Science halls and tourist sites want a host who greets visitors, answers spoken questions and points the way. They need a life-size female service android standing on a round pedestal, with face and hands that pass for skin at arm's length.

The buyer is an integrator who fits each figure to one customer's hall, writes its dialogue, runs it on the hall's Wi-Fi and maintains it on the spot. Four M10 floor bolts and a C13 mains lead are provided there. So is an attendant's stop button on a two-pole GX12 plug; a second stop belongs on the figure. Children will climb on the pedestal and pull at the arms.

The maker is a small robot workshop that assembles by hand. It cannot lay up glass fibre, and can build moulds for only a handful of pieces.

| Need | Target or limit |
|---|---|
| Built per year | 60 |
| Driven axes | 17: eyes 2, jaw 1, neck 2, six in each arm |
| Stature; height overall | 1.45 to 1.85 m; at most 1.95 m |
| Floor space | 700 x 700 mm |
| Mass | at most 40 kg |
| Mains | 220 V AC, 420 W |
| Held at the fingertips | 0.1 kg |
| Arm from hanging to level | within 3 s |
| Visitor stepping on the pedestal | 1,000 N |
| Push at shoulder height | 60 N standing free, 400 N on the floor bolts |
| After a stop | a raised arm comes down no faster than it normally moves |
| Finger traps within visitors' reach | none |
| Changing a power supply or the computer | 20 min, from behind, still bolted down |
| Surroundings | indoors, 5 to 40 °C, 8 h a day |

The designer's answer:

**What she has to withstand**

The push at the shoulders decides the lower half. They sit 1,412 mm above the floor. Standing free and without ballast, 37 kg with its centre of mass some 260 mm inside the rear feet would tip at 37 × 9.81 × 0.26 / 1.41 = 67 N, and at about 65 N with both arms swung back. That is little over the 60 N, though twelve rubber feet stand at radius 287, as near the rim of a 600 mm pedestal as they go. A 1.5 kg steel block is therefore screwed to the base plate between the front keyholes, clear of the vents and 0.51 m ahead of the rear feet. It adds 1.5 × 9.81 × 0.51 / 1.41 = 5 N; a block of 4 kg would take her past 40 kg. For 400 N by weight alone the feet would have to stand 1.5 m out, so the floor bolts carry that case. Two bolts slide into keyholes under the front. Two go through a tongue behind the rim, where they are tightened from above and bar the way forward again.

**Legs that are columns**

Hips and legs don't move, so the legs only need to look like legs. Load-bearing shells would have to carry 400 × 1.24 = 495 N m through ankles about 50 mm wide. I put a steel tube in each leg instead and let the shells ride on it. At its cable port a 30 x 2.5 tube takes half of 400 × 1.36 = 545 N m, at about 205 MPa. The port is in the tube's inner side, where a push from the front stresses it least. A 25 x 2.5 tube would see about 320 MPa, too close to the 355 MPa of S355, and S235 would leave little even at 30 mm. The tubes are welded to 8 mm flanges with four M8 screws each. A milled aluminium hip block joins them to a 40 x 5 square aluminium spine.

The pedestal's top is 4 mm aluminium on two ribs 220 mm apart. A 1,000 N step midway gives 1,000 × 220 / 4 = 55 N m, or about 103 MPa on a strip 200 wide. 5052-H32 yields at about 190 MPa, so it bears that.

**Mains stays at the bottom**

The power supplies could sit in the torso, with short leads. I keep them in the pedestal, because mains then never enters the moving body and their weight lies low. The price is 24 A at 12 V up a leg. A 4 mm² pair about 1.5 m long drops 0.3 V, which is acceptable. With every servo stalled the rails ask for 19.5 A at 24 V and 24 A at 12 V, so I buy 25 A and 29 A units.

A hatch underneath would be out of reach once she is bolted down. Each supply therefore rides in a drawer that comes out backward after two screws, on looped wires. The inlet panel between the drawers comes off the same way.

**Arms**

I estimate the upper arm at 1.1 kg and the forearm with its hand at 0.7 kg. Held level with 0.1 kg at the fingertips, 0.61 m out, the arm asks 1.4 + 2.75 + 0.6 = 4.75 N m of the shoulder. Starting it adds about 0.6. A bus servo rated 5.3 N m driving directly would have nothing left, and it would block the axis that the leads must pass through. A steel spur pair of 1.5:1 beside the axis solves both. It gives 5.3 × 1.5 × 0.94 = 7.5 N m, and the pitch shaft is hollow with an 11 mm bore. The roll axis uses the same servo and gears.

Elbow and upper-arm twist each need about 1.5 N m with the forearm level. A 1.6 N m servo through the same ratio gives 2.3. Forearm twist and wrist have 0.5 N m servos. The leaflet takes 0.14 N m of the wrist; the rest must lift the hand and bend its skin.

A stalled shoulder servo puts 15.7 / 0.015 = 1,050 N on a tooth, or roughly 350 MPa at the root. I cut the gears from tempered 42CrMo4. A backlash of 0.1 tolerates only 0.14 of error in the centre distance, so a bush carries the far end of every pinion. At pitch, roll and elbow, dowels place the plate with the bush, one in a hole and one in a slot. At the twist axis the bush and the shaft's bearings share one housing. The geared servo floats, and is screwed fast once its pinion has centred it.

The pitch shaft runs in two 6804 bearings 36 mm apart. With the arm out sideways the outer one carries about 200 N, against more than 2 kN static.

The elbow has room to fold to 110 degrees, but its silver rings would close to 11 mm at 90 degrees and about 1 at 110. Closing the crook would cost the fold. A hardened 5 mm pin through the tongue therefore meets a nose on each cheek just past 55 degrees. There the rings stay 26 mm apart, and a finger needs 25 by ISO 13854. With the servo stalled each end of the pin takes 6.9 / 0.0138 / 2 = 250 N, which bends it at about 380 MPa. The price is a lower wave.

**Face, eyes and neck**

Face, neck and hands are moulded silicone; these are the moulds the workshop can build. The face is 5 mm thick but only 2 mm over the cheeks, so that the jaw can stretch it. The jaw's servo works through a 9 mm crank and a 27 mm lever for 1.5 N m. I estimate that the skin asks 0.65 at 15 degrees, still to be tested. One micro servo tilts the eye cradle; another pans both eyes through a shared link. The neck turns in two 6802 bearings and nods on a servo held between two cheeks. Its skin ends in a ball about both axes, so the throat stays shut.

**Shells for sixty a year**

Glass fibre is out, and moulds for some two dozen different shells are out too. They are sintered in PA12 with walls mostly 2 to 3 mm thick, then sanded and painted. That also gives screw posts, pegs and the speaker's duct at no extra operation. Most frame plates are laser-cut, and bores that need a fit are reamed afterwards. Shafts are turned, blocks milled.

**Leads and stopping**

Most servos have a lead and a fuse of their own. Only forearm twist and wrist share one, and the two eye servos hang on one regulator. Four leads pass each pitch shaft and plug in under the shoulder. Two go on through the 9 mm bore of the twist shaft.

A latching button between the shoulder blades and the attendant's socket lie in series. Either drops a relay on each motor rail while the computer stays on. The relay puts 1 ohm across its rail, so that the motors brake on their own current. There are no holding brakes, so the arms are parked before switching off.

**Building and servicing her**

The pedestal gets its ballast, is wired from above and closed. Leg shells slide down the tubes and are bonded, then come hip block, spine, shoulder beam, boards, pitch drives, neck and the front of the torso. Each arm is built on the bench with its leads laid in, then held by four M4 screws. The head follows, with the face on a mask that draws off forward. The back cover goes on last; four screws open it to the computer, and four more in the seat shell bare the lower edge of the motion board. The bonded leg shells hide nothing to service, and damage there is filled and painted in place.

**Against the brief**

- Sixty a year: not shown. Only the skins need moulds, four in all, but the hours for assembly, sanding and painting have to be added up.
- Axes: met, 17. The wrist may bend only when the arm is lifted 15 degrees sideways from rest, to clear the hip.
- Passing for skin at arm's length: open. The silicone has one flat tone as drawn; its colouring has to be worked out and judged on a casting.
- Spoken answers: computer with Wi-Fi, microphones and speaker are in her; hearing in a noisy hall is to be tested.
- Size: met. Stature 1.65 m, 1.73 m overall, 600 wide and 636 deep with the tongue.
- Mass: to be weighed. I estimate 39 kg with the ballast, only 1 kg under the limit.
- Mains: to be tested. I estimate 300 W in a gesture. All servos stalled would draw 756 W from the supplies, so the controller must hold the limit.
- 0.1 kg in the hand: met at shoulder and elbow; the wrist is to be tested with its skin on.
- Arm to level: met; 90 degrees at 40 per second is 2.3 s, plus starting.
- Step of 1,000 N: met between the ribs, about 103 MPa. At the back edge over a drawer, where the top sags 0.5 mm before it rests on the drawer's face, to be tested.
- 60 N free: met by weight, with the ballast. She tips at 67 + 5 = 72 N, and at about 70 N with both arms swung back.
- 400 N bolted: met in the tubes from front and back, 205 MPa against 355. A push from the side, which stresses the cable port most, has to be worked out; base plate and welds are to be tested.
- Arm after a stop: to be tested. I expect about a quarter of normal speed.
- Finger traps: missed. The elbow's stop keeps its rings 26 mm apart, but the armpit is open. The controller backs off at a tenth of stall torque above the arm's weight, about 25 N at the rings, but 2.2 / 0.05 = 44 N at the armhole's lower edge, 50 mm below the shoulder's axis. Before release a soft gusset between chest and arm has to be worked out, which the model below still lacks; whether it follows both shoulder axes, and keeps fingers out of the 5 mm or so beside the hanging arm, is to be tested.
- Children pulling at the arms: open. The elbow's stop pin is sized for its servo, which equals only 6.9 / 0.38 = 18 N at the fingertips. The buyer must be asked what pull to allow for, and pin, gears and yoke screws sized to it.
- Service in 20 min: to be tested. A drawer needs about 450 mm free behind her.
- Surroundings: shielded bearings and covered gears suit indoor dust. A small fan blows out through the back. 40 °C for 8 h is to be tested, and so is the life of the mouth's corners, where the skin stretches most.

design.py (build123d, millimetres) builds the pieces and their assembly, and ends with product, the parts list, where each made piece names the folder of its shop programs. Its other words: bodies: what moves as one, the first standing still; joins: how the copies of a body hold; joints: a tree, each at 0 in the pose drawn; loops: pins that close a linkage; couples: gears, screws, belts and cables; cables: drawn only; order: each copy with the way it comes from, and how far; show: about six seconds of the product at work; limbs: a latch, tab or flap that bends as part of its piece; yearly: how many are made in a year; spec: the ratings, loads, sizes and flows of such a product; drives: what moves each axis; tools: tool points with their payload. Part 1 of 5:

FILE: design.py
"""Female service android on a round pedestal: 17 axes (eyes 2, jaw 1, neck 2, six in each arm)."""

import math
from bisect import bisect
from collections import defaultdict, namedtuple
from functools import cache
from itertools import accumulate, pairwise

from build123d import *


X, Y, Z = Vector(1, 0, 0), Vector(0, 1, 0), Vector(0, 0, 1)
BOTH = (1, -1)
CUT, KEEP = Mode.SUBTRACT, Mode.INTERSECT
UPWARD = (Align.CENTER, Align.CENTER, Align.MIN)

# ---------------------------------------------------------------- Skeleton
SOLE = 80  # top of the pedestal
CROWN = SOLE + 1650
LEG_X, LEG_Y = 60, 45  # the leg tubes
SHOULDER_X, SHOULDER_Y, SHOULDER_Z = 162, 30, 1412  # where pitch and roll cross
SPREAD = {1: 8, -1: 6.5}  # how far the left and the right arm stand out, degrees
# Along an arm, z is 0 at the shoulder and falls toward the hand.
TWIST_SEAM, ELBOW, FOREARM_SEAM, CUFF, WRIST = -163, -228, -283, -365, -468
ELBOW_Y = -8  # the hinge lies forward of the arm's middle, so that only its stop ends the fold before 110 degrees
ELBOW_GAP = 23  # from the hinge to each silver ring
NECK_Y, NOD_Z = 38, 1548
THROAT_R, THROAT_RISE = 45, 18  # the neck ends inside the head, in a ball about the crossing of its two axes
JAW_Y, JAW_Z = 20, 1592
EYE_X, EYE_Y, EYE_Z, EYE_D = 31, -44, 1634, 25
MOUTH_Z, FRINGE_Z = 1572, 1647
MOUTH_W, LIP_GAP, MOUTH_CORNER_D = 40, 1.2, 3.4  # the slit ends in round corners, which keep it from tearing

# ---------------------------------------------------------------- Outer forms
# Rows: z, x from, x to, y from, y to
TORSO_ROWS = [(900, -158, 158, -16, 104, 3.2), (935, -160, 160, -34, 126, 3.3), (965, -160, 160, -46, 136, 3.3), (1000, -158, 158, -55, 138, 3.2),
              (1047, -146, 146, -60, 126, 2.9), (1074, -133, 133, -61, 116, 2.7), (1102, -121, 121, -61, 106, 2.6), (1130, -112, 112, -59, 99, 2.6),
              (1160, -110, 110, -58, 96, 2.6), (1210, -115, 115, -63, 99, 2.6), (1263, -125, 125, -68, 110, 2.7), (1315, -132, 132, -70, 118, 2.8),
              (1367, -128, 128, -64, 120, 2.9), (1393, -121, 121, -59, 117, 3), (1418, -112, 112, -52, 112, 3.2), (1444, -108, 108, -39, 102, 3.4),
              (1460, -107, 107, -23, 90, 3.5), (1470, -103, 103, -2, 72, 3.5)]
LEG_ROWS = [(175, 34, 85, 17, 78, 2.2), (208, 32, 86, 16, 79, 2.2), (273, 28, 92, 12, 88, 2.2), (337, 25, 101, 4, 103, 2.2), (400, 21, 108, -4, 116, 2.2),
            (462, 21, 110, -10, 117, 2.2), (524, 24, 109, -15, 102, 2.3), (560, 25, 109, -20, 94, 2.3), (615, 18, 113, -25, 92, 2.3),
            (675, 17, 121, -30, 95, 2.3), (734, 14, 133, -39, 103, 2.3), (792, 8, 143, -47, 111, 2.3), (850, 4, 152, -52, 119, 2.3),
            (907, 4, 158, -54, 126, 2.3), (964, 6, 160, -53, 131, 2.4), (1030, 10, 151, -48, 126, 2.5)]
FOOT_ROWS = [(80, 32, 88, -126, 92, 3), (88, 30, 90, -128, 95, 3), (98, 30, 90, -118, 95, 2.8), (108, 31, 89, -88, 93, 2.6), (122, 33, 87, -50, 88, 2.4),
             (138, 34, 86, -14, 82, 2.3), (155, 33, 87, 10, 78, 2.2), (175, 34, 85, 17, 78, 2.2)]
NECK_ROWS = [(1437, -84, 84, -34, 88, 2.2), (1448, -84, 84, -33, 88, 2.2), (1460, -84, 84, -25, 87, 2.2), (1472, -83, 83, -17, 85, 2.1), (1483, -68, 68, -12, 84, 2),
             (1494, -55, 55, -9, 84, 2), (1510, -48, 48, -8, 83, 2), (1537, -45, 45, -7, 83, 2),
             *((NOD_Z + h, -r, r, NECK_Y - r, NECK_Y + r, 2) for h in range(0, THROAT_RISE + 1, 6) for r in [math.sqrt(THROAT_R ** 2 - h ** 2)])]
HEAD_ROWS = [(1529, -14, 14, -42, 60, 3.2), (1533, -27, 27, -53, 66, 3), (1540, -39, 39, -59, 72, 2.7), (1551, -49, 49, -60, 80, 2.4), (1566, -58, 58, -61, 91, 2.3),
             (1585, -64, 64, -61, 101, 2.4), (1610, -68, 68, -59, 112, 2.6), (1634, -70, 70, -58, 117, 2.7), (1655, -70, 70, -61, 118, 2.6),
             (1680, -65, 65, -55, 112, 2.4), (1700, -52, 52, -40, 97, 2.2), (1711, -36, 36, -20, 76, 2.1), (1717, -16, 16, 4, 48, 2)]
HEAD_SEAM_Y, FACE_EDGE_Y = 24, 23  # the head is widest here, and the face ends
WIG_ROWS = [(1492, -93, 93, -30, 120, 2.4), (1504, -98, 98, -38, 128, 2.4), (1540, -101, 101, -46, 136, 2.4), (1580, -101, 101, -55, 139, 2.4),
            (1620, -97, 97, -66, 138, 2.4), (1647, -93, 93, -70, 134, 2.3), (1675, -85, 85, -67, 127, 2.3), (1691, -77, 77, -60, 119, 2.2),
            (1707, -63, 63, -47, 105, 2.1), (1720, -45, 45, -27, 85, 2), (1727, -28, 28, -3, 60, 2), (CROWN, -12, 12, 16, 42, 2)]
UPPER_ARM_ROWS = [(TWIST_SEAM + 1, -35, 35, -37, 37, 2.6), (-155, -35, 35, -37, 37, 2.6), (-146, -33, 33, -36, 36, 2.6), (-130, -34, 34, -37, 37, 2.6), (-90, -35, 35, -39, 39, 2.7), (-45, -33, 33, -39, 39, 2.9), (0, -32, 32, -39, 39, 3),
                  (12, -30, 30, -38, 38, 3), (22, -24, 24, -35, 35, 3), (29, -15, 15, -29, 29, 3), (32, -6, 6, -20, 20, 3)]
CAP_ROWS = [(-42, -60, 42, -44, 44, 3), (-20, -60, 38, -43, 43, 3), (0, -60, 36, -43, 43, 3), (15, -60, 32, -42, 42, 3), (26, -60, 24, -39, 39, 3),
            (34, -60, 10, -33, 33, 3), (39, -59, -8, -27, 27, 3), (43, -54, -24, -19, 19, 3)]
UPPER_RING_ROWS = [(ELBOW + ELBOW_GAP, -32, 32, -24, 31, 3.5), (-192, -33, 33, -30, 33, 3), (-178, -33, 33, -33, 34, 2.7), (TWIST_SEAM - 1, -33, 33, -34, 34, 2.6)]
LOWER_RING_ROWS = [(FOREARM_SEAM + 1, -34, 34, -34, 34, 2.1), (-266, -33, 33, -31, 34, 2.3), (ELBOW - ELBOW_GAP, -32, 32, -23, 33, 2.6)]
FOREARM_ROWS = [(CUFF, -26, 26, -29, 28, 2.1), (-340, -29, 29, -31, 30, 2.1), (-305, -33, 33, -34, 33, 2.1), (FOREARM_SEAM - 1, -34, 34, -34, 34, 2.1)]
GLOVE_ROWS = [(-556, -5, 6, -32, 32, 3), (-546, -8, 15, -38, 37, 3), (-530, -10, 21, -40, 38, 2.8), (-505, -14, 22, -39, 35, 2.5), (-485, -17, 20, -32, 28, 2.4),
              (WRIST, -19, 19, -29, 24, 2.4), (-440, -21, 21, -28, 24, 2.3), (-405, -23, 23, -27, 25, 2.2), (CUFF, -24, 24, -27, 26, 2.1), (CUFF + 14, -25.6, 25.6, -28.1, 27.1, 2.1)]
BODY_WALL, LEG_WALL, ARM_WALL, SKIN_WALL, FACE_WALL, SKULL_WALL = 3, 2.5, 2, 3, 5, 2
CHEEK_WALL, CHEEK_X, CHEEK_LOW, CHEEK_HIGH, CHEEK_BLEND = 2, 19, 1546, 1606, 16
SHUT_OFF = 4  # degrees off the pull, where the halves of a skin's mould shut on each other


def smooth(rows):
    """A curve through rows that never overshoots them: gives the other columns for a value of the first."""
    keys = [r[0] for r in rows]
    rates = [[(v - u) / (b[0] - a[0]) for u, v in zip(a[1:], b[1:])] for a, b in pairwise(rows)]
    slopes = [rates[0], *([2 * p * q / (p + q) if p * q > 0 else 0 for p, q in zip(a, b)] for a, b in pairwise(rates)), rates[-1]]

    @cache
    def at(key):
        k = min(max(bisect(keys, key) - 1, 0), len(rows) - 2)
        h = keys[k + 1] - keys[k]
        t = (key - keys[k]) / h
        if not 0 <= t <= 1:
            end = k + (t > 1)
            return [a + p * (key - keys[end]) for a, p in zip(rows[end][1:], slopes[end])]
        return [(1 + 2 * t) * (1 - t) ** 2 * a + t * (1 - t) ** 2 * h * p + t * t * (3 - 2 * t) * b + t * t * (t - 1) * h * q
                for a, b, p, q in zip(rows[k][1:], rows[k + 1][1:], slopes[k], slopes[k + 1])]
    return at


def mound(x, z, x0, z0, wide, below, above=None):
    """1 at (x0, z0), fading over these widths."""
    return math.exp(-((x - x0) / wide) ** 2 - ((z - z0) / (above if above and z > z0 else below)) ** 2)


class Form:
    """A sculpted body: rounded sections through rows. relief(x, z, y) lifts its front; warp(x, y, z, turn) moves any point."""

    def __init__(self, rows, relief=None, warp=None, mid=None, points=(12, 12), step=14):
        self.rows, self.at, self.relief, self.warp, self.mid, self.points, self.step = rows, smooth(rows), relief, warp, mid, points, step

    def point(self, z, turn):
        x0, x1, y0, y1, n = self.at(z)
        mid = (y0 + y1) / 2 if self.mid is None else self.mid
        c, s = math.cos(turn), math.sin(turn)
        r = (abs(c) ** n + abs(s) ** n) ** (-1 / n)
        x, y = (x0 + x1) / 2 + (x1 - x0) / 2 * r * c, mid + (y1 - mid if s > 0 else mid - y0) * r * s
        if self.relief and s < 0:
            y -= self.relief(x, z, y) * (1 - (1 + r * s) ** 4)
        return self.warp(x, y, z, turn) if self.warp else (x, y)

    def sunk(self, z, turn, depth):
        """The point that lies this deep under the surface, at the same height. The depth may be a function of x and z."""
        x, y = self.point(z, turn)
        depth = depth(x, z) if callable(depth) else depth
        if not depth:
            return Vector(x, y, z)
        (xa, ya), (xb, yb), (xc, yc), (xd, yd) = self.point(z, turn - 0.02), self.point(z, turn + 0.02), self.point(z - 2, turn), self.point(z + 2, turn)
        length = math.hypot(xb - xa, yb - ya)
        nx, ny = (yb - ya) / length, (xa - xb) / length
        depth *= min(math.hypot(1, ((xd - xc) * nx + (yd - yc) * ny) / 4), 2.5)
        return Vector(x - nx * depth, y - ny * depth, z)

    def front(self, x, z):
        """The point of the front that is seen at x, z."""
        low, high = math.pi, 2 * math.pi
        for _ in range(24):
            low, high = ((low + high) / 2, high) if self.point(z, (low + high) / 2)[0] < x else (low, (low + high) / 2)
        return Vector(x, self.point(z, low)[1], z)

    def section(self, z, depth):
        edges = []
        for start, count in zip((math.pi, 0), self.points):
            crowd = 0.6 if count > 40 and not self.warp else 0  # a fine front has most of its points in the middle
            turns = [start + math.pi * (k / count + crowd * math.sin(2 * math.pi * k / count) / (2 * math.pi)) for k in range(count + 1)]
            ways = [(self.sunk(z, t + 0.05, depth) - self.sunk(z, t - 0.05, depth)) * (10 * math.pi * (1 + crowd) / count) for t in (turns[0], turns[-1])]
            edges.append(Edge.make_spline([self.sunk(z, t, depth) for t in turns], ways, parameters=list(range(count + 1)), scale=False))
        return Wire(edges)

    @cache
    def solid(self, depth=0, low=None, high=None):
        """The body from low to high, lofted through evenly spaced sections; with a depth, the room inside such a wall."""
        low, high = self.rows[0][0] if low is None else low, self.rows[-1][0] if high is None else high
        fine = [low + (high - low) * k / 400 for k in range(401)]
        run = [0, *accumulate(math.hypot(b - a, 0.7 * max(abs(v - u) for u, v in zip(self.at(a)[:4], self.at(b)[:4]))) for a, b in pairwise(fine))]
        count, height = max(round(run[-1] / self.step), 5), smooth(list(zip(run, fine)))
        return Solid.make_loft([self.section(z, depth) for z in (low, *(height(run[-1] * k / count)[0] for k in range(1, count)), high)])

    def crease(self, path, width=4, depth=1.5, lift=0):
        """A V-shaped groove along a path of (x, z) on the front, fading at its ends; a negative depth gives a ridge."""
        run = [0, *accumulate(math.dist(a, b) for a, b in pairwise(path))]
        line = Edge.make_spline([(x, z, 0) for x, z in path])
        count = max(round(run[-1] / 9), 4)
        spots = [self.front(p.X, p.Y) for p in (line.position_at(k / count) for k in range(count + 1))]
        cuts = []
        for k, p in enumerate(spots):
            normal = (self.front(p.X + 1, p.Z) - self.front(p.X - 1, p.Z)).cross(self.front(p.X, p.Z + 1) - self.front(p.X, p.Z - 1)).normalized()
            across = normal.cross(spots[min(k + 1, count)] - spots[max(k - 1, 0)]).normalized()
            p += normal * lift
            tip, clear = depth * (0.55 + 0.45 * math.sin(math.pi * k / count)), math.copysign(0.9, depth)
            half = width / 2 * (tip + clear) / depth
            cuts.append(Wire.make_polygon([p - normal * tip, p + normal * clear + across * half, p + normal * clear - across * half]))
        return Solid.make_loft(cuts)


def torso_relief(x, z, y):
    breast = 40 * mound(abs(x), z, 64, 1314, 50, 30, 58) + 40 * mound(abs(x), z, -64, 1314, 50, 30, 58)
    belly = 9 * mound(x, z, 0, 1050 + x * x / 130, 75, 16, 50)
    groin = -7 * mound(abs(x), z, 20 + (z - 925) * 0.42, 985, 16, 70)
    return breast + belly + groin + 5 * mound(abs(x), z, 95, 1030, 30, 40)


def leg_relief(x, z, y):
    knee_cap = 12 * math.exp(-(((x - 68) / 29) ** 2 + ((z - 606) / 40) ** 2) ** 1.6)
    return knee_cap + 4 * mound(x, z, 66, 380, 14, 130, 100) + 4 * mound(x, z, 62, 850, 22, 110) + 3 * mound(x, z, 116, 900, 18, 110)


NOSE = smooth([(1582, 0, 9), (1587, 1, 9), (1592, 14, 8.5), (1598, 20, 8), (1607, 16, 7), (1620, 9.5, 6.3), (1634, 4, 6.5), (1648, 1, 9), (1660, 0, 10)])  # z, height, width


def cheek_relief(x, z, y):
    return 5 * mound(abs(x), z, 38, 1606, 18, 20, 13)


def cheek_depth(x, z):
    """The cheeks are thin from the corners of the mouth back to the ears, so that the jaw can stretch them; they blend into the full wall."""
    ramp = lambda inside: (1 + math.sin(math.pi * min(max(inside / CHEEK_BLEND, -0.5), 0.5))) / 2
    return CHEEK_WALL + 2 * (FACE_WALL - CHEEK_WALL) * (1 - ramp(abs(x) - CHEEK_X) * ramp(z - CHEEK_LOW) * ramp(CHEEK_HIGH - z))


def face_relief(x, z, y):
    x = abs(x)
    high, wide = NOSE(z) if 1582 < z < 1660 else (0, 1)
    nose = high * math.exp(-(x / wide) ** 2) + 7 * mound(x, z, 12, 1594, 5, 4.5, 6.5)
    lips = (6.5 * mound(0, z, 0, MOUTH_Z + 4.5 - x * x / 160, 1, 3.5, 4.5) + 7 * mound(0, z, 0, MOUTH_Z - 5.5 + x * x / 130, 1, 5.5, 3.8)) * math.exp(-(x / 18) ** 3)
    lift = nose + lips + 4 * mound(x, z, 0, 1545, 17, 9) + cheek_relief(x, z, y) - 3 * mound(x, z, 26, 1636, 17, 10)
    lid = y - EYE_Y + 14.8 - ((x - EYE_X) ** 2 + 1.3 * (z - EYE_Z) ** 2) / 36  # the lids lie over the eyeballs
    return (lift + lid + math.hypot(lift - lid, 1.5)) / 2 if lid > -30 else lift


def foot_warp(x, y, z, turn):
    """Broad at the ball, turned out, and with a bone on each side of the ankle."""
    ahead, bones = max(LEG_Y - y, 0) * min((175 - z) / 50, 1), 0.14 * mound(y, z, LEG_Y, 152, 17, 12, 9)
    return LEG_X + (x - LEG_X) * (1 + ahead / 330 + bones) + 0.27 * ahead ** 2 / (ahead + 25), y + 0.3 * (x - LEG_X) * ahead / 170


def hair_warp(x, y, z, turn):
    """Strands that fall from the crown."""
    swell = 1 + 0.006 * math.sin(36 * turn) + 0.004 * math.sin(22 * turn)
    return x * swell, 30 + (y - 30) * swell


TORSO = Form(TORSO_ROWS, torso_relief, points=(28, 12), step=10)
LEG = Form(LEG_ROWS, leg_relief, points=(16, 8), step=12)
FOOT = Form(FOOT_ROWS, warp=foot_warp, points=(16, 10), step=7)
NECK = Form(NECK_ROWS, step=7)
FACE = Form(HEAD_ROWS, face_relief, mid=HEAD_SEAM_Y, points=(56, 6), step=2.6)
HEAD = Form(HEAD_ROWS, mid=HEAD_SEAM_Y, step=8)
CHEEKS = Form(HEAD_ROWS, cheek_relief, mid=HEAD_SEAM_Y, points=(48, 6), step=3)
WIG = Form(WIG_ROWS, warp=hair_warp, points=(72, 72), step=9)
UPPER_ARM, CAP = Form(UPPER_ARM_ROWS, step=7), Form(CAP_ROWS, step=7)
UPPER_RING, LOWER_RING, FOREARM, GLOVE = Form(UPPER_RING_ROWS), Form(LOWER_RING_ROWS), Form(FOREARM_ROWS), Form(GLOVE_ROWS, step=9)


# ---------------------------------------------------------------- Sketches and features
def rod(at, along, d, length):
    return Solid.make_cylinder(d / 2, length, Plane(Vector(at), z_dir=along))


def brick(x0, x1, y0, y1, z0, z1):
    return Solid.make_box(abs(x1 - x0), abs(y1 - y0), abs(z1 - z0), Plane((min(x0, x1), min(y0, y1), min(z0, z1))))


def belt(circles):
    """The face inside a belt that runs counter-clockwise round circles (x, y, r); a negative r bends it inward."""
    runs = []
    for (xa, ya, ra), (xb, yb, rb) in pairwise([*circles, circles[0]]):
        turn = math.atan2(yb - ya, xb - xa) - math.acos((ra - rb) / math.hypot(xb - xa, yb - ya))
        out = Vector(math.cos(turn), math.sin(turn))
        runs.append((Vector(xa, ya) + out * ra, Vector(xb, yb) + out * rb))
    edges = []
    for (a, b), (c, _) in pairwise([*runs, runs[0]]):
        edges += [Edge.make_line(a, b)] + ([Edge.make_tangent_arc(b, b - a, c)] if (c - b).length > 1e-6 else [])
    return Face(Wire(edges))


def rounded(corners, radius=0):
    """The face inside corners (x, y) or (x, y, r), each rounded by its r or by radius."""
    points, circles = [Vector(*c[:2]) for c in corners], []
    if sum(a.cross(b).Z for a, b in pairwise([*points, points[0]])) < 0:
        return rounded(corners[::-1], radius)
    for k, p in enumerate(points):
        r = corners[k][2] if len(corners[k]) > 2 else radius
        back, on = (points[k - 1] - p).normalized(), (points[(k + 1) % len(points)] - p).normalized()
        centre = p + (back + on) * (r / back.cross(on).length) if r else p
        circles.append((centre.X, centre.Y, math.copysign(r, on.cross(back).Z)))
    return belt(circles)


def oblong(x0, x1, y0, y1, radius=0):
    return rounded([(x0, y0), (x1, y0), (x1, y1), (x0, y1)], radius)


def flipped(points):
    return [(-p[0], *p[1:]) for p in points]


def paired(half):
    """A symmetric outline or path from its half on +x."""
    return flipped([p for p in half[::-1] if p[0]]) + list(half)


def pairs(*points):
    return [*points, *flipped(points)]


def beside(path, by):
    """The path moved to its left."""
    lefts = [Z.cross(Vector(*b) - Vector(*a)).normalized() for a, b in pairwise(path)]
    moves = [(a + b) * (by / (1 + a.dot(b))) for a, b in pairwise([lefts[0], *lefts, lefts[-1]])]
    return [(x + m.X, y + m.Y) for (x, y), m in zip(path, moves)]


def slab(face, z0, z1):
    return Solid.extrude(Pos(0, 0, z0) * face, Z * (z1 - z0))


def along_y(face, y0=-200, y1=200):
    """A sketch in x and z, drawn out along y."""
    return Solid.extrude(Plane.XZ.offset(-y0) * face, Y * (y1 - y0))


def along_x(face, x0, x1):
    """A sketch in y and z, drawn out along x."""
    return Solid.extrude(Plane.YZ.offset(x0) * face, X * (x1 - x0))


PITCH = {2: 0.4, 3: 0.5, 4: 0.7, 5: 0.8, 6: 1, 8: 1.25, 12: 1, 15: 1}
CLEAR = {2: 2.4, 3: 3.4, 4: 4.5, 5: 5.5, 6: 6.6, 8: 9}
PILOT = {2: 1.6, 2.9: 2.3, 3.9: 3.1}  # for thread-forming screws in plastics
SINK = 2.24  # head of an ISO 10642 screw, in diameters
LEAD_IN = 0.4
Bore = namedtuple("Bore", "at along d depth kind blind sink stretch", defaults=[None])  # stretch: between the centres of a slot's ends
POINTED = "pointed"  # a blind hole that ends in the drill's point


def bores(kind, d, spots, along, depth, blind=False, sink=0):
    """Holes that enter at spots: "plain", "tap" or "ream". sink is the diameter of a countersink."""
    return [Bore(Vector(p), Vector(along), d, depth, kind, blind, sink) for p in spots]


def seat_holes(d, spots, thick, lead_in=LEAD_IN):
    """Reamed seats through a sheet that lies on z = 0, for bearings and bushes that go in from that side."""
    return bores("ream", d, [(x, y, 0) for x, y in spots], Z, thick, sink=d + 2 * lead_in)


def sheet_holes(kind, d, spots, thick):
    """Holes through a sheet that lies on z = 0. "clear" and "sunk" take a screw of size d."""
    sink = {"sunk": SINK * d, "ream": d + LEAD_IN}.get(kind, 0)
    kind, d = ("plain", CLEAR[d]) if kind in ("clear", "sunk") else (kind, d)
    return bores(kind, d, [(x, y, thick) for x, y in spots], -Z, thick, sink=sink)


def dowel_seats(spots, along):
    """Reamed for pressed dowels."""
    return bores("ream", DOWEL_D - PIN_PRESS, spots, along, DOWEL_DEEP + 1, POINTED, DOWEL_D + 2 * LEAD_IN)


def hole_and_slot(pair, stretch):
    """Of two holes for pins, the second becomes a slot that points at the first, so that the pins' distance may scatter."""
    hole, slot = pair
    return [hole, slot._replace(kind="slot", stretch=(hole.at - slot.at).normalized() * stretch)]


def dowel_holes(pair, thick, face=0):
    """Through a sheet that goes onto two dowels with the face at this z."""
    return hole_and_slot(bores("ream", DOWEL_D + DOWEL_PLAY, [(x, y, face) for x, y in pair], -Z if face else Z, thick, sink=DOWEL_D + 2 * LEAD_IN), DOWEL_STRETCH)


def slot_body(section, length):
    """A hole's section, turned round both ends of a slot that runs along y."""
    end = Pos(0, length / 2) * Solid.revolve(section, 180, Axis.Z)
    flank = Solid.extrude(Pos(0, -length / 2) * section, Y * length)
    return end.fuse(flank, Rot(0, 0, 180) * end, Rot(0, 0, 180) * flank)


def drill(holes):
    """Cuts holes in the part that is being built. A blind thread ends in three pitches of tap drill."""
    for h in holes:
        run_out = 3 * PITCH[h.d] if h.kind == "tap" and h.blind else 0
        r, core = h.d / 2, (h.d - run_out / 3) / 2
        mouth = [(h.sink / 2, 0), (r, h.sink / 2 - r)] if h.sink else [(r, 0)]
        end = [(core, h.depth), (core, h.depth + run_out)] if run_out else []
        section = Wire.make_polygon([(u, 0, v) for u, v in [(0, 0), *mouth, (r, h.depth), *end, (0, h.depth + run_out + 0.28 * h.d * (h.blind == POINTED))]])
        if h.kind == "slot":
            add(Plane(h.at, h.stretch.cross(h.along), h.along) * slot_body(Face(section), h.stretch.length), mode=CUT)
        else:
            add(Plane(h.at, z_dir=h.along) * Solid.revolve(Face(section), 360, Axis.Z), mode=CUT)


def sheet(outline, thick, holes=(), windows=(), edge_break=0):
    with BuildPart() as plate:
        extrude(outline, thick, dir=Z)
        if edge_break:
            chamfer(plate.faces().filter_by(Plane.XY).edges(), edge_break)
        for window in windows:
            extrude(window, thick, dir=Z, mode=CUT)
        drill(holes)
    return plate.part


def disc(d, x=0, y=0):
    return Pos(x, y) * Face(Wire.make_circle(d / 2))


def profile(steps, ends=LEAD_IN, bevel=0):
    """(radius, z) along a shaft from z = 0. steps: (diameter, z where it ends), growing; every outer edge has a lead-in, and the last step may begin with a larger bevel."""
    points = []
    for (d, z), start, edge in zip(steps, [0, *(z for _, z in steps)], [*(ends for _ in steps[1:]), bevel or ends]):
        points += [(d / 2 - edge, start), (d / 2, start + edge), (d / 2, z)]
    r, z = points.pop()
    return [*points, (r, z - ends), (r - ends, z)]


def turned(steps, bore=0, ends=LEAD_IN, bevel=0):
    points = profile(steps, ends, bevel)
    section = Wire.make_polygon([(r, 0, z) for r, z in [(bore / 2, 0), *points, (bore / 2, points[-1][1])]])
    return Solid.revolve(Face(section), 360, Axis.Z)


def shell(form, wall, low=None, high=None, inside=(), closed=0):
    """A form hollowed to this wall, less what stays inside it. closed: how thick its top is; else it is open at both ends."""
    low, high = form.rows[0][0] if low is None else low, form.rows[-1][0] if high is None else high
    room = form.solid(wall, low - 1, high - closed if closed else high + 1)
    return form.solid(0, low, high).cut(room.cut(*inside) if inside else room)


def handed(part, side):
    return part if side > 0 else part.mirror(Plane.YZ)


# ---------------------------------------------------------------- Servos, gears and bearings
# A servo's output points to +z from the top face at z = 0; the case is longer toward +y.
Servo = namedtuple("Servo", "wide long high nose collar neck spline reach screw holes thread")
LARGE = Servo(30, 65, 44, 15, 12, 1, 8, 7.5, 4, (*pairs((10, 22), (10, 44)),), 3)
MEDIUM = Servo(25, 45, 35, 9, 9, 1, 5.9, 6.5, 3, (*pairs((9, 14), (9, 30)),), 3)
SLIM = Servo(16, 36, 26, 8, 9, 4.5, 5.9, 8.3, 3, ((0, 16.5), (0, 24)), 3)
MICRO = Servo(12, 23, 20, 6, 7, 1, 4.8, 4.8, 2, ((0, 8), (0, 14)), 2)
SPLINE_TEETH, SPLINE_DEPTH, MICRO_FLATS = 25, 0.25, 3.6
Bush = namedtuple("Bush", "bore seat long flange")  # flanged, PTFE-lined; one carries the far end of each pinion, and sets its centre distance
BUSH_WALL, BUSH_PRESS, JOURNAL_PLAY = 1, 0.02, 0.03
Stage = namedtuple("Stage", "module pinion wheel square bush")
SHOULDER_STAGE, ARM_STAGE = Stage(1.25, 24, 36, 16, Bush(12, 14, 7, 20)), Stage(0.8, 20, 30, 12, Bush(8, 10, 5.5, 15))
GEAR_WIDTH, BACKLASH, RATIO = 7, 0.1, ARM_STAGE.wheel / ARM_STAGE.pinion
PINION_WIDTH, PINION_FLOAT = 7.8, 0.2  # a pinion is shut in between its servo's collar and its bush's flange
SHOULDER_CENTRES, ARM_CENTRES = (s.module * (s.pinion + s.wheel) / 2 for s in (SHOULDER_STAGE, ARM_STAGE))
PINION_HUB_D, PINION_HUB = 12, 8
BEARINGS = {"6804": (20, 32, 7), "6802": (15, 24, 5), "F688": (8, 16, 5), "F684": (4, 9, 4)}
FLANGES = {"F688": (18, 1.1), "F684": (10.3, 1)}  # across and thick, within the width
SEATS = {kind: outside - 0.01 for kind, (_, outside, _) in BEARINGS.items()}  # M7, in aluminium and nylon
LIP_D = {"6804": 29, "6802": 21.5}  # the opening in a lip that bears on the outer ring only
SQUARE_PLAY, SQUARE_PRESS = 0.08, 0.03
PIVOT_D, PIN_PRESS, PIVOT_SHIM = 8, 0.02, 0.8
PIVOT_PIN_D, PIVOT_HOLE, ELBOW_PIN_L = 7.99, 7.96, 55  # g6 pins: tight in yoke and tongue, a sliding fit in the bearings
SPACER = 10  # standoffs between a servo's top and the plate over its gears, and under the boards
# Dowels place the plates that carry bushes and bearings. A geared servo floats in wide holes, and is screwed fast once its pinion has centred it.
DOWEL_D, DOWEL_L, DOWEL_DEEP, DOWEL_PLAY, DOWEL_STRETCH, FLOAT_HOLE = 3, 10, 6, 0.02, 0.8, 3.6
LINK_T, LINK_PLAY, LINK_EYE_R, CRANK_T, CRANK_R = 2, 0.3, 3.2, 4, 9
LINK_PIN_D, LINK_HOLE, INSERT_D = 3, 3.05, 3

# ---------------------------------------------------------------- Pedestal and frame
PEDESTAL_D, RIM_T, TOP_T = 600, 1.5, 4
EDGE_BREAK = 0.4  # above and below, round top, base plate and supply hatches
FOOT_H, FOOT_SEAT, BASE_T, RIB_T = 10, 2.8, 6, 4
DECK = FOOT_H + BASE_T
POST_H = SOLE - TOP_T - DECK
RIM_GAP, PANEL_ARC, HATCH_GAP = 132, 30, 0.15  # degrees left open at the back; of these the inlet panel takes the middle, and a drawer each side
PANEL_Y, PANEL_W = (n * (PEDESTAL_D / 2 - RIM_T) * f(math.radians(PANEL_ARC / 2)) for n, f in ((1, math.cos), (2, math.sin)))
INLET_X, STOP_X, PANEL_EARTH_X, PANEL_SCREW_X, PANEL_MID = 32, -35, -12, 68, DECK + POST_H / 2
STAY_W, HATCH_SCREWS = 14, (17.5, 63.5)  # uprights that panel and hatches are screwed to; degrees from the back
RIB_X, RIB_L, RIB_HOLES, RIB_HOLE_D = 110, 540, (-180, -70, 190), 32
Supply = namedtuple("Supply", "volts amps watts wide long high grams")
SUPPLIES = {1: Supply(24, 25, 600, 124, 225, 41, 980), -1: Supply(12, 29, 350, 115, 215, 30, 760)}  # on the left and on the right
SUPPLY_X, SUPPLY_HOLES = 190, pairs((25, 75), (25, -75))
DRAWER_W, DRAWER_T, DRAWER_NOSE, DRAWER_STUDS, STUD_D, STUD_H = 128, 3, -135, pairs((40, -124)), 6, 3.5  # a drawer's nose slides under the heads of two studs
KEYHOLES, ANCHORS, ANCHOR_D = pairs((55, -255)), pairs((45, 320)), 11  # for M10 floor bolts
HATCH_T, REAR_HATCH_SCREWS = 2, pairs((73, 145), (73, 225))
BALLAST, BALLAST_H, BALLAST_SCREWS = (-40, 40, -275, -195), 30, [(0, -255), (0, -215)]  # between the keyholes, and ahead of the vents
EARTH, LID_EARTH, LUG_T, NUT_H = (88, 255), (40, 200), 0.8, 3.2
POSTS = [(270 * math.cos(math.radians(a)), 270 * math.sin(math.radians(a))) for a in (0, 180, 240, 300)] + [(0, 255)]
PADS = [(287 * math.cos(math.radians(a)), 287 * math.sin(math.radians(a))) for a in range(15, 375, 30)]  # as near the rim as they go
TUBE_D, TUBE_WALL, TUBE_TOP, TUBE_HOLE = 30, 2.5, 1040, 30.6
FLANGE_D, FLANGE_T, FLANGE_BOLTS = 84, 8, [(30, 0), (0, 30), (-30, 0), (0, -30)]
CABLE_PORT_Z, CABLE_PORT_D = 50, 14  # in the tube's inner side, where a push from the front stresses it least
HIP_Z, HIP_H, SOCKET, HIP_BOLT_Z, SPINE_BOLT_Z, SPINE_BOLT_X = 1012, 35, 28, 1026, 1034, 9
TUBE_GRUBS, SPINE_GRUBS = pairs((LEG_X, 1017), (LEG_X, 1035)), [(0, 1024), (0, 1042)]  # they take up the sockets' play
SPINE, SPINE_WALL, SPINE_R, SPINE_TOP = 40, 5, 5.5, 1388
TIE_Y, TIE_Z = 36, 1368  # a tie on each side of the spine keeps the arm's leads out of the gears
SPINE_Z = HIP_Z + HIP_H - SOCKET
SEAM_Y = SHOULDER_Y + SPINE / 2  # the spine's back, where the front and back shells part
BEAM_T, TRAY_T, COLLAR_T = 6, 4, 4
BEAM_SCREWS, TRAY_SCREWS = pairs((10, 1335), (10, 1372)), pairs((10, 1085), (10, 1306))
CHEST_POSTS, PELVIS_POSTS = pairs((78, 1150), (78, 1296)), pairs((78, 1075), (78, 1115))
BACK_WELLS, SEAT_WELLS = pairs((64, 1140), (64, 1306)), pairs((56, 1072), (56, 1112))
BOARD_Z, BOARD_W, BOARD_H, BOARD_T, BOARD_HOLES = 1177, 110, 110, 1.6, pairs((50, 50), (50, -50))
ARM_PLUGS = {"pitch": 38, "roll": 23.5, "twist": 10, "elbow": -2, "forearm": -14}  # up each side edge of the board
POWER_PLUG_X = 26  # on its lower edge, one for each supply
PLUGS = {"eyes": (-37, 50), "neck nod": (-25, 50), "computer": (-12, 50), "stop": (0, 50), "fan": (10, 50), "neck turn": (22, 50), "jaw": (34, 50), "remote stop": (0, -50)}  # on its face
COMPUTER_Z, COMPUTER_HOLES = 1268, pairs((46, 26), (46, -26))
STOP_Z, STOP_Y, STOP_WALL = 1400, 119, 4  # the stop button, between her shoulder blades

# ---------------------------------------------------------------- Shoulder pitch, in x from the middle
HOUSING_X, HOUSING_END, HOUSING_H, LIP = 52.5, 97, 42, 1.5
PLATE_T = 4
COLLAR_Z = SHOULDER_Z + HOUSING_H / 2
HOUSING_CORNERS = pairs((16.5, 15.5), (16.5, -15.5))
HOUSING_BACK = [(x, SHOULDER_Z + z) for x in (62, 79) for z in (-16, 16)]
HOUSING_TOP = [(60, 15), (71, 44)]
PITCH_WHEEL_X, SHAFT_X = 45, 38.5
YOKE_HALF, YOKE_H, YOKE_BOLTS = 12, 30, pairs((7.8, 7.8), (7.8, -7.8))
PITCH_BORE, RUN_OUT, SPARE_THREAD = 11, 1.5, 1  # a servo plug passes the bore; the thread runs on under the wheel
PITCH_SHAFT = [(d, x - SHAFT_X) for d, x in ((15, PITCH_WHEEL_X + SPARE_THREAD + RUN_OUT), (20, HOUSING_END), (24, SHOULDER_X - 23), (32, SHOULDER_X - YOKE_HALF))]
PITCH_BEVEL = 3  # behind the shaft's collar, where the guard's wall passes over it
PINION_PLATE_T, PINION_PLATE_X, PINION_PLATE_ENDS = 8, HOUSING_END - LARGE.high - SPACER, (-50, 13)
PINION_PLATE_SCREWS = [(PINION_PLATE_X - PINION_PLATE_T / 2, SHOULDER_Z - SHOULDER_CENTRES + z) for z in (6, -33)]  # through the shoulder beam
HOUSING_DOWELS = [(85, SHOULDER_Z + z) for z in (-16, 16)]
PINION_PLATE_DOWELS = [(PINION_PLATE_X - PINION_PLATE_T / 2, SHOULDER_Z - SHOULDER_CENTRES + z) for z in (-2, -27)]

# ---------------------------------------------------------------- Arm, in z from the shoulder
ARM_GAP = 27  # half the room between the arm plates
ROLL_GEAR_Y = LARGE.high - ARM_GAP + LARGE.neck
SHELL_SCREW_Z = -84
TWIST_TOP, TWIST_FLOOR, TWIST_BOTTOM, TWIST_PLATE_T = -128, -143, -161.5, 3
TWIST_SCREWS, TWIST_POST_Y = pairs((7, -143), (7, -155)), 20.5
TWIST_DOWELS = [(8, -135), (0, -157)]  # in the arm plate, seen from outside
TWIST_TIP, TWIST_DISC, DISC_T, TWIST_BORE, TWIST_SHIM = -131.5, -162.5, 9, 9, 1.5  # two leads are threaded through the bare shaft, servo plug first and sideways
TWIST_WHEEL_Z = TWIST_FLOOR + TWIST_SHIM
ELBOW_HALF, DISC_DEEP = 22.5, 20
TWIST_SHAFT = [(d, TWIST_TIP - z) for d, z in ((12, TWIST_WHEEL_Z + GEAR_WIDTH - SPARE_THREAD - RUN_OUT), (15, TWIST_BOTTOM + LIP), (18, TWIST_DISC), (54, TWIST_DISC - DISC_T))]
CHEEK_SCREWS, CHEEK_DOWELS, RING_SCREWS = pairs((4.5, TWIST_DISC - 5)), pairs((10, TWIST_DISC - 5)), pairs((9, TWIST_DISC - 6))
ELBOW_SERVO_Z = ELBOW + math.sqrt(ARM_CENTRES ** 2 - ELBOW_Y ** 2)
ELBOW_GEAR_X = MEDIUM.high - ELBOW_HALF + MEDIUM.neck
COVER_SCREW, COVER_PEG, ELBOW_W, PEG_D = (7, -222.5), (-9.5, -215), 60, 4
TONGUE_T, TONGUE_TOP, TONGUE_BOTTOM, TONGUE_SCREW = 10, -252, -259.5, (0, -256)
# A pin through the tongue meets a nose on each cheek just past 55 degrees, while the crook still has room for a finger. Both places are y and z from the hinge.
ELBOW_STOP, ELBOW_STOP_D, ELBOW_STOP_L, ELBOW_NOSE, ELBOW_NOSE_R = (2, -15.6), 5, 50, (-13, -5.1), 3
HOLDER_T, HOLDER_SEAT = 21, TWIST_FLOOR - TWIST_BOTTOM - LIP  # two bearings and the twist axis' sleeve
FOREARM_W, FOREARM_DEEP, FOREARM_BOTTOM, FOREARM_BOLTS, BOLT_WELL = 40, 32, -308, pairs((14.5, 10.5), (14.5, -10.5)), 5  # the housing, and the tongue's foot on it
FOREARM_SERVO_Z = TONGUE_BOTTOM - SLIM.high
FOREARM_TIP, FOREARM_SEAT = FOREARM_SERVO_Z - 1, FOREARM_BOTTOM + LIP
CIRCLIP_T, CIRCLIP_SHIM, GROOVE_D, GROOVE_W = 1, 0.5, 14.3, 1.1  # DIN 471, 15 x 1
CIRCLIP_Z = FOREARM_SEAT + HOLDER_SEAT + CIRCLIP_SHIM
FOREARM_SHAFT = [(d, FOREARM_TIP - z) for d, z in ((15, FOREARM_SEAT), (18, -317), (28, -334))]  # the wrist's lead coils round the neck
FOREARM_STEP = FOREARM_SHAFT[1][1] + 3
FOREARM_FLAT, FOREARM_SCREWS, SLEEVE_SCREW_Z, SCREW_WELL = -5, pairs((7.5, -329)), -321.5, 7.4
WRIST_SERVO_Z, WRIST_PIN_D, CORE_T, PADDLE, PADDLE_END, HAND_SCREW_Z, HAND_SCREW_L = -363, 4, 13, 8, -516, -505, 12
WRIST_ROD = WRIST_SERVO_Z - WRIST
CORE_Y = FOREARM_FLAT - PLATE_T / 2
HAND_ORIGIN = Vector(0, CORE_Y, HAND_SCREW_Z)  # of skeleton and skin: the screw in the socket, by which the mould holds the skeleton
# In-line plugs part the leads under the shoulder, on the roll servo's flank, and over the elbow, on the back of its servo. The places are the sockets' mouths.
SOCKET_T, SOCKET_W, SOCKET_L, PLUG_T, PLUG_W, PLUG_L, PLUG_DEEP = 6, 10.5, 17, 3, 8, 14, 8
COUPLER_X, COUPLER_Z, COUPLERS = (LARGE.wide + SOCKET_T) / 2, -54, {"elbow": -21, "forearm": -10, "twist": 11}
ELBOW_COUPLER = Vector(0, (MEDIUM.wide + SOCKET_T) / 2, -211)

# ---------------------------------------------------------------- Neck and head
NECK_SHAFT = [(15, COLLAR_T + HOLDER_T - MEDIUM.neck), (18, COLLAR_T + HOLDER_T - MEDIUM.neck + 2.5), (44, COLLAR_T + HOLDER_T - MEDIUM.neck + 2.5 + DISC_T)]
NECK_EARS, EAR_SLEEVE_D = pairs((90, 27)), 4.5  # the neck's skin is screwed down by them, through sleeves
HOLDER_EARS = pairs((21.5, 0))  # beside the turntable's flats, where a driver reaches them
NECK_TIP = COLLAR_Z + MEDIUM.neck
TURNTABLE_Z, NECK_CHEEK_T = NECK_TIP + NECK_SHAFT[1][1], 3
NECK_SCREWS = pairs((7, TURNTABLE_Z + DISC_T / 2))
HEAD_HALF, HEAD_PLATE_T, HORN_HOLES = 25, 2, pairs((6.5, 6.5), (6.5, -6.5))
HEAD_SPACERS = [(78, 1622), (30, 1690)]
KEY_WAY = 5
JAW_LEVER, JAW_ROD, JAW_ROD_WAIST = 27, 50, 4
JAW_SERVO = (JAW_Y + JAW_LEVER + CRANK_R, JAW_Z + JAW_ROD)
JAW_X, JAW_TOP = HEAD_HALF + SLIM.neck + CRANK_T, 1563  # the branches' outer faces
BRACKET_Z, BRACKET_H, BRACKET_SCREWS = 1672, 12, (-11, 4)
SKULL_SCREWS = pairs((54, 1600), (44, 1688))
BROW_PEGS, BROW_SCREWS, CROWN_SCREWS = pairs((13, BRACKET_Z)), pairs((34, BRACKET_Z)), pairs((9, 1699))  # the mask's pegs, and its screws, which go in from behind
BROW_Y, CROWN_Y, MASK_LUG_T = -26, 4, 6  # where its posts meet the eye bracket's lugs
SKULL_Z, TEETH_H, TEETH_Y = 1580, 8, -37
CHIN_Y, CHIN_Z, CHIN_D, CHIN_NECK, CHIN_W = -57.5, 1548, 4.5, 2, 20  # a bead on a thin neck, over which the skin of the chin is buttoned
CHIN_FLOOR = HEAD_ROWS[0][0] + 4  # the skin runs under the jaw like a chin strap
TILT_X, EYE_LEVER, PAN_BACK, PAN_TOP, EYE_PIN_D = 8, 13, 30, 3, 2  # from the middle between the eyes
IRIS_D = 12


# ================================================================ Shells and skins
WAIST_Z, ANKLE_Z, SHIN_TOP, KNEE_TOP = 1130, 175, 508, 704  # where the shells part
HIP_LINE = [(0, 916), (15, 916), (37, 957), (57, 996), (75, 1003), (90, 992), (102, 1003), (113, 1028), (133, 1029), (150, 1008), (180, 985)]
HIP_GAP = 3
ARMHOLE_X, ARMHOLE_D = 107, 100
CAMERA_Z, CAMERA_Y, CAMERA_SCREWS = 1409, -28, pairs((14, 1395))
SPEAKER_Z, SPEAKER_Y, SPEAKER_W, SPEAKER_T, SPEAKER_HOLES = 1240, -48, 52, 0.8, pairs((21, 21), (21, -21))
BAFFLE_W, DUCT_D, SPEAKER_BOSS_D, BOX_W, BOX_DEEP, BOX_WALL = 60, 44, 6, 84, 50, 2.5  # a duct to the grille in front of the speaker, a closed box behind it
SPEAKER_FOAM, MIC_FOAM, FOAM_LEFT = 2, 5, 0.7  # the gaskets, which are squeezed by 30 %
MIC_Z, MIC_Y, MIC_X, MIC_D, MICS = 1186, -43, 45, 6, (-27, -9, 9, 27)
MIC_SCREWS, MIC_PORT_D, MIC_MOUTHS, SLIT_FLOOR = pairs((MIC_X, 4), (MIC_X, -22)), 3, (1191, 1185, 1185, 1191), -55  # each microphone has a sealed port into the abdomen's slit
PANEL_SCREWS, PANEL_SEAT, PANEL_BOSS_L = pairs((45, 1205)), -57, 13
FAN_Z, FAN_Y, FAN_HOLES = 1350, 110, pairs((16, 16), (16, -16))
WELL_FLOOR = SEAM_Y + TRAY_T + 3
BREAST_RIBS = [[(17, 1335), (41, 1357), (75, 1373)], [(19, 1324), (52, 1345), (98, 1361)], [(22, 1314), (57, 1332), (108, 1343)], [(28, 1306), (66, 1319), (111, 1324)]]
CHEST_LINES = [[(18, 1297), (38, 1285), (74, 1272)], [(100, 1272), (86, 1247), (76, 1221)], [(79, 1185), (90, 1187), (101, 1191)], [(77, 1168), (84, 1151), (98, 1137)],
               [(4, 1328), (12, 1317), (13, 1298), (5, 1288)], [(16, 1428), (17, 1416), (12, 1401)], [(80, 1213), (93, 1217), (106, 1222)]]
CHEST_ARCHES = [[(0, 1274), (30, 1268), (70, 1254)], [(0, 1283), (24, 1277), (52, 1270)], [(0, 1431), (16, 1433), (42, 1445)], [(0, 1421), (6, 1422), (11, 1425)]]
CHEST_NICKS = [[(43, 1388), (50, 1391), (57, 1394)], [(60, 1393), (66, 1396), (73, 1398)], [(37, 1378), (42, 1380), (48, 1382)], [(68, 1385), (80, 1386), (93, 1385)]]
BAND_TOP, BAND_SLOTS, BAND_PITCH, BAND_H = [(0, 1255), (33, 1249), (70, 1231)], 7, 9.6, 22
ABDOMEN = [(0, 1087, 6), (31, 1101, 30), (48, 1114, 10), (66, 1119, 6), (72, 1142, 30), (66, 1177, 5), (76, 1190, 4), (71, 1201, 8), (33, 1222, 90), (0, 1230, 60)]
ABDOMEN_SLIT = [(0, 1171), (7, 1176), (20, 1190), (36, 1187), (60, 1178), (61, 1182), (36, 1193), (18, 1197), (0, 1184)]
PELVIS_LINES = [[(53, 1109), (66, 1091), (77, 1072)], [(72, 1114), (85, 1097), (95, 1080)], [(37, 1097), (47, 1087), (57, 1075)], [(80, 1124), (94, 1103), (107, 1078)],
                [(79, 1059), (90, 1069), (103, 1061), (110, 1038)], [(51, 1020), (48, 1007), (44, 993)], [(19, 1088), (25, 1079), (30, 1068)]]
HIP_RECESS = [(63, 1063), (71, 1051), (66, 1032), (54, 1027), (54, 1046)]
HIP_SLOT = [(116, 1078), (121, 1073), (135, 1039), (128, 1039)]
CROTCH_DOT_Z = 926
THIGH_NOTCH = [(102, 1012, 0), (94, 955, 5), (82, 955, 5), (76, 1012, 0)]
THIGH_LINES = [[(88, 946), (90, 862), (99, 770), (106, 714)], [(123, 1000), (125, 875), (120, 776)], [(30, 889), (35, 795), (40, 714)],
               [(105, 828), (111, 803), (115, 785)], [(121, 766), (124, 750), (126, 734)]]
KNEE_LINES = [[(31, 665), (52, 686), (72, 696), (93, 682), (108, 658)], [(34, 655), (53, 673), (72, 681), (91, 671), (105, 651)], [(31, 643), (52, 659), (72, 663), (104, 641)],
              [(33, 600), (44, 574), (69, 563), (93, 573), (104, 598)], [(35, 566), (50, 539), (69, 522), (89, 540), (102, 566)]]
KNEE_NICKS = [[(69, 600), (69, 586), (69, 572)], [(36, 512), (47, 515), (58, 518)], [(80, 518), (91, 515), (101, 512)]]
SHIN_LINES = [[(91, 495), (90, 360), (76, 232)]]
LEG_PEGS, LEG_PEG_D, LEG_PEG_H = {SOLE: (88, -80), ANKLE_Z: (60, 68), SHIN_TOP: (66, 92), KNEE_TOP: (70, 84)}, 5, 3.5  # with the tube they line the shells up
INSTEP_LINES = [[(89, 104), (83, 113), (77, 123), (77, 129)], [(83, 129), (94, 122), (106, 113), (119, 103)], [(87, 121), (93, 112), (101, 104)], [(92, 118), (101, 111), (110, 104)]]

TOES = [(91, -146, 11), (109, -141, 8.5), (121, -133, 8), (129, -124, 7.5), (134, -113, 7)]  # tip x, tip y, radius
ARM_PANEL_EDGE, BEAD_Z = [(-11, -11), (-17, -36), (-23, -84), (-24, -141)], -147
CAP_LINE = [(-22, 32), (-2, 27), (15, 16), (25, -2), (29, -20)]
FOREARM_LINES = [[(s * 19, -288), (s * 17, -325), (s * 13, -361)] for s in BOTH] + [[(0, -288), (0, -325), (0, -361)]]
CAP_EDGE = [(-28, 50, 0), (-36, 36, 10), (-35, 26, 3), (-12, 12, 8), (8, 13, 10), (17, -4, 12), (19, -22, 12), (41, -41, 0), (60, -41, 0), (60, 50, 0)]
CAP_SCREWS, CAP_SEAT, STEM_SLOT, SHELL_SEAT = pairs((11, -21)), 35, 28, 4.5
# The slot for the pitch shaft ends this many degrees outboard of the top, so that at full roll its edge stays short of the corner of shaft and guard; below, a finger's room from the shaft
SLOT_END, SLOT_FOOT = 42, -34
GUARD_R, GUARD_W, GUARD_END, GUARD_SCREWS, GUARD_SEAT = 28.5, 33, 38, pairs((4.5, 0)), 20
FINGERS = [(-26, -600, 8.5), (-8, -608, 8.5), (9, -603, 8), (25, -588, 7.5)]  # y, tip z, radius
CURL = smooth([(-612, -28), (-597, -19), (-567, -4), (-546, 4), (-525, 6), (-490, 2), (WRIST, 0), (CUFF + 20, 0)])  # z, x of the hand's middle
THUMB = smooth([(-578, -20, -45, 8), (-555, -15, -47, 9), (-525, -8, -41, 9.5), (-500, -3, -29, 10), (-484, 0, -18, 9)])  # z, x, y, radius
GLOVE_FLOOR, BONE_R, BONE_COVER, HAND_WALL, HAND_PLAY = WRIST - 16, 3, 6, 4, 0.3
PALM = [(-12, -500), (-29, -530), (-29, -546), (28, -546), (28, -530), (2, -500)]  # y, z
THUMB_BONE, THUMB_WEB = smooth([(-570, 2.7), (-525, 4), (GLOVE_FLOOR, 4)]), (-487, -523)  # z and radius; from and to where a web roots it in the socket
GLOVE_ROOM_ROWS = [(GLOVE_FLOOR, -14, 16, -22, 20, 2.3), (-440, -18, 18, -23, 21, 2.3), (CUFF, -21, 21, -24, 23, 2.3), (CUFF + 18, -23, 23, -25.5, 24.5, 2.3)]
RING_SEAT, LOWER_RING_SEAT, SLEEVE_SEAT, SKULL_SEAT = 11, 25.5, 29, 2.5  # where the screws' heads bear
# A forked rib in the forearm shell straddles the wrist plate's edge, so that the shell cannot rock on its two screws
FORK_TIP, FORK_BACK, FORK_TOP, FORK_FOOT = -9, -14.5, -336, -348  # x of its cheeks' ends and of its slot's floor; z
FORK_SLOT, FORK_CHEEK, FORK_LEAD_IN = PLATE_T + 0.4, 2.5, 0.8
RING_PEGS, RING_PEG_D = [(-22.5, -258), (-29, -276)], 3  # y, z
PEG_STRETCH = 0.6  # of the slot for the second of two printed pegs


def hip_side(by, top):
    """All that lies above (top high) or below (top low) the hip line, moved up by this much."""
    line = beside(paired(HIP_LINE[1:]), by)
    return along_y(rounded([(*line[0], 0), *((*p, 4) for p in line[1:-1]), (*line[-1], 0), (line[-1][0], top, 0), (line[0][0], top, 0)]))


def tube_way(x):
    return rod((x, LEG_Y, 0), Z, TUBE_HOLE, TUBE_TOP + 20)


def wells(spots):
    return [rod((x, SEAM_Y + TRAY_T, z), Y, 13, 120) for x, z in spots]


def well_holes(spots):
    return bores("plain", 8.6, [(x, WELL_FLOOR, z) for x, z in spots], Y, 120) + bores("plain", CLEAR[4], [(x, SEAM_Y, z) for x, z in spots], Y, 10)


def posts(spots, y, d):
    return [rod((x, y, z), -Y, d, 200) for x, z in spots]


def pilots(spots, y, d, depth, along=-Y):
    return bores("plain", PILOT[d], [(x, y, z) for x, z in spots], along, depth)


def thorax(half, inside):
    """The chest or the back: the torso above the waist, with its armholes and its neck opening."""
    armholes = [rod((s * ARMHOLE_X, SHOULDER_Y, SHOULDER_Z), X * s, ARMHOLE_D, 50) for s in BOTH]
    liners = [rod((s * (ARMHOLE_X - BODY_WALL), SHOULDER_Y, SHOULDER_Z), X * s, ARMHOLE_D + 2 * BODY_WALL, 50) for s in BOTH]
    with BuildPart() as part:
        add(shell(TORSO, BODY_WALL, WAIST_Z, None, [*inside, *liners], BODY_WALL))
        add(brick(-200, 200, SEAM_Y, SEAM_Y + 200 * half, 0, CROWN), mode=KEEP)
        add(armholes, mode=CUT)
        add(Solid.extrude(Face(NECK.section(NECK_ROWS[0][0], -0.6)), Z * 60), mode=CUT)
    return part.part


def baffle_outline(wide=BAFFLE_W, inset=0):
    return oblong(inset - wide / 2, wide / 2 - inset, inset - BAFFLE_W / 2, BAFFLE_W / 2 - inset, 9 - inset)


@cache
def make_chest_shell():
    speaker = [(x, SPEAKER_Z + z) for x, z in SPEAKER_HOLES]
    microphones, baffle = lowered(MIC_SCREWS, -MIC_Z), SPEAKER_Y - SPEAKER_FOAM * FOAM_LEFT
    collar = along_y(Pos(0, SPEAKER_Z) * baffle_outline(), -130, baffle) - rod((0, baffle, SPEAKER_Z), -Y, DUCT_D, 100)
    inside = posts(CHEST_POSTS, SEAM_Y + 1, 10) + [collar.fuse(*(rod((x, SPEAKER_Y, z), -Y, SPEAKER_BOSS_D, 5) for x, z in speaker))] + posts(CAMERA_SCREWS, CAMERA_Y, 7) + posts(microphones, MIC_Y, 7) + posts(PANEL_SCREWS, PANEL_SEAT + PANEL_BOSS_L, 12)
    band, grille = smooth(BAND_TOP), []
    with BuildPart() as chest:
        add(thorax(-1, inside))
        add(along_x(rounded([(SHOULDER_Y - 14, SHOULDER_Z - 14, 13), (SEAM_Y + 1, SHOULDER_Z - 14, 0), (SEAM_Y + 1, SHOULDER_Z + 14, 0), (SHOULDER_Y - 14, SHOULDER_Z + 14, 13)]), -150, 150), mode=CUT)
        add([TORSO.crease(p, 9, 1.9) for path in BREAST_RIBS for p in (path, flipped(path))], mode=CUT)
        add([TORSO.crease(p) for path in CHEST_LINES + CHEST_NICKS for p in (path, flipped(path))], mode=CUT)
        add([TORSO.crease(paired(path), 5, 1.7) for path in CHEST_ARCHES], mode=CUT)
        add([TORSO.crease([(x, 1381), (x, 1357), (x, 1334)], 5, -2) for x in (-7, 7)])  # rails beside the sternum slot
        openings = [oblong(-3, 3, 1335, 1379, 2.5), disc(14.6, 0, CAMERA_Z), rounded(paired([(30, 1138), (36, 1200)]), 6)]
        for s in BOTH:
            openings += [rounded([(s * 12, 1380), (s * 26, 1374), (s * 21, 1359), (s * 12, 1355)], 2), oblong(s * 10, s * 25, 1437, 1441.5, 2), disc(7, s * 49, 1438)]
            for k in range(BAND_SLOTS):  # the slotted band, which is the speaker's grille
                x = (k + 0.5) * BAND_PITCH
                top, lean = band(x)[0], x / 16
                grille.append(rounded([(s * (x - 2.7), top), (s * (x + 2.7), top - lean / 2), (s * (x + 2.7 - lean), top - BAND_H), (s * (x - 2.7 - lean), top - BAND_H + lean / 2)]))
        add([along_y(face, -130, -25) for face in openings] + [along_y(face, -130, baffle - BOX_WALL * (abs(face.center().X) < BOX_W / 2)) for face in grille], mode=CUT)
        drill(pilots(CHEST_POSTS, SEAM_Y, 3.9, 13) + pilots(speaker, SPEAKER_Y, 2.9, 8) + pilots(CAMERA_SCREWS, CAMERA_Y, 2.9, 10) + pilots(microphones, MIC_Y, 2.9, 9.5))
        drill(bores("plain", 8.6, [(x, PANEL_SEAT, z) for x, z in PANEL_SCREWS], -Y, 20) + pilots(PANEL_SCREWS, PANEL_SEAT, 2.9, PANEL_BOSS_L + 1, Y))
    return chest.part


BOX_FLOOR, BOX_LEAD = SPEAKER_T + BOX_WALL, (33, 24)  # where its screws bear; x and depth of the hole for the leads, which is sealed with silicone


@cache
def make_speaker_box():
    """Its face lies on z = 0: it clamps the speaker's flange, and seals on the gasket round it."""
    with BuildPart() as box:
        extrude(baffle_outline(BOX_W), BOX_DEEP, dir=Z)
        add(slab(baffle_outline(BOX_W, BOX_WALL), BOX_FLOOR, BOX_DEEP - BOX_WALL), mode=CUT)
        add([slab(belt([(x, y, 5.5), (x, y + math.copysign(4, y), 4.5)]), 0, BOX_DEEP) for x, y in SPEAKER_HOLES])  # wells for the screws
        extrude(oblong(*(s * (SPEAKER_W / 2 + 0.3) for s in (-1, 1, -1, 1)), 5), SPEAKER_T, dir=Z, mode=CUT)
        drill(bores("plain", DUCT_D + 3.5, [(0, 0, 0)], Z, BOX_FLOOR) + sheet_holes("clear", 3, SPEAKER_HOLES, BOX_FLOOR) + bores("plain", 7, level(SPEAKER_HOLES, BOX_FLOOR), Z, BOX_DEEP))
        drill(bores("plain", 3, [(-BOX_LEAD[0], -BAFFLE_W / 2, BOX_LEAD[1])], Y, 2 * BOX_WALL))
    return box.part


@cache
def make_speaker_gasket():
    return sheet(baffle_outline(), SPEAKER_FOAM, windows=[disc(DUCT_D), *(disc(SPEAKER_BOSS_D + 0.2, x, y) for x, y in SPEAKER_HOLES)])


@cache
def make_microphone_gasket():
    return sheet(belt([(MICS[0], 0, MIC_D), (MICS[-1], 0, MIC_D)]), MIC_FOAM, windows=[disc(MIC_D, x) for x in MICS])


@cache
def make_back_cover():
    fan = [(x, FAN_Z + z) for x, z in FAN_HOLES]
    with BuildPart() as back:
        add(thorax(1, wells(BACK_WELLS) + [rod((x, FAN_Y, z), Y, 7, 40) for x, z in fan]))
        add(rod((0, STOP_Y, STOP_Z), -Y, 40, 11))
        drill(bores("plain", 22.3, [(0, STOP_Y, STOP_Z)], -Y, 20) + bores("plain", 33, [(0, STOP_Y - STOP_WALL, STOP_Z)], -Y, 20))
        add([along_y(oblong(-w, w, FAN_Z + z - 1.5, FAN_Z + z + 1.5, 1.4), FAN_Y, 140) for z, w in ((-15, 10), (-9, 18), (-3, 20), (3, 20), (9, 18), (15, 10))], mode=CUT)
        add([along_y(oblong(-35, 35, z - 1.5, z + 1.5, 1.4), 80, 140) for z in range(1160, 1200, 8)], mode=CUT)
        drill(well_holes(BACK_WELLS) + pilots(fan, FAN_Y, 2.9, 6.8, Y))
    return back.part


@cache
def make_abdomen_panel():
    gap, thick, seal = 0.3, 2.5, MIC_Y - MIC_FOAM * FOAM_LEFT
    boss = rounded(paired([(10, MIC_Z - 18), (MICS[-1] + MIC_D, MIC_Z - 7), (MICS[-1] + MIC_D, MIC_Z + 13)]), 5)
    with BuildPart() as panel:
        add(TORSO.solid(-gap - thick, 1070, 1245))
        add(along_y(rounded(paired(ABDOMEN)), -120, 0), mode=KEEP)
        add(TORSO.solid(-gap, 1065, 1250).cut(along_y(boss, -120, seal), *posts(PANEL_SCREWS, PANEL_SEAT, 8)), mode=CUT)
        add(along_y(rounded(paired(ABDOMEN_SLIT), 1), -200, 0) - along_y(boss, SLIT_FLOOR, seal), mode=CUT)  # the microphones listen through it; it has a floor only in their boss
        add([Solid.extrude(Plane.XZ.offset(-seal) * disc(MIC_PORT_D, x, MIC_Z), Vector(0, SLIT_FLOOR - seal, z - MIC_Z)) for x, z in zip(MICS, MIC_MOUTHS)], mode=CUT)
        lines = [[(0, 1168), (0, 1160), (0, 1151)], [(0, 1116), (0, 1105), (0, 1093)], [(2.5, 1149), (8, 1134), (2.5, 1118)], [(-2.5, 1149), (-8, 1134), (-2.5, 1118)]]
        add([TORSO.crease(path, 3, 1.2, gap + thick) for path in lines], mode=CUT)
        drill(bores("plain", CLEAR[3], [(x, PANEL_SEAT, z) for x, z in PANEL_SCREWS], -Y, 20) + bores("plain", 6, [(x, PANEL_SEAT - 3.5, z) for x, z in PANEL_SCREWS], -Y, 20))
    return panel.part
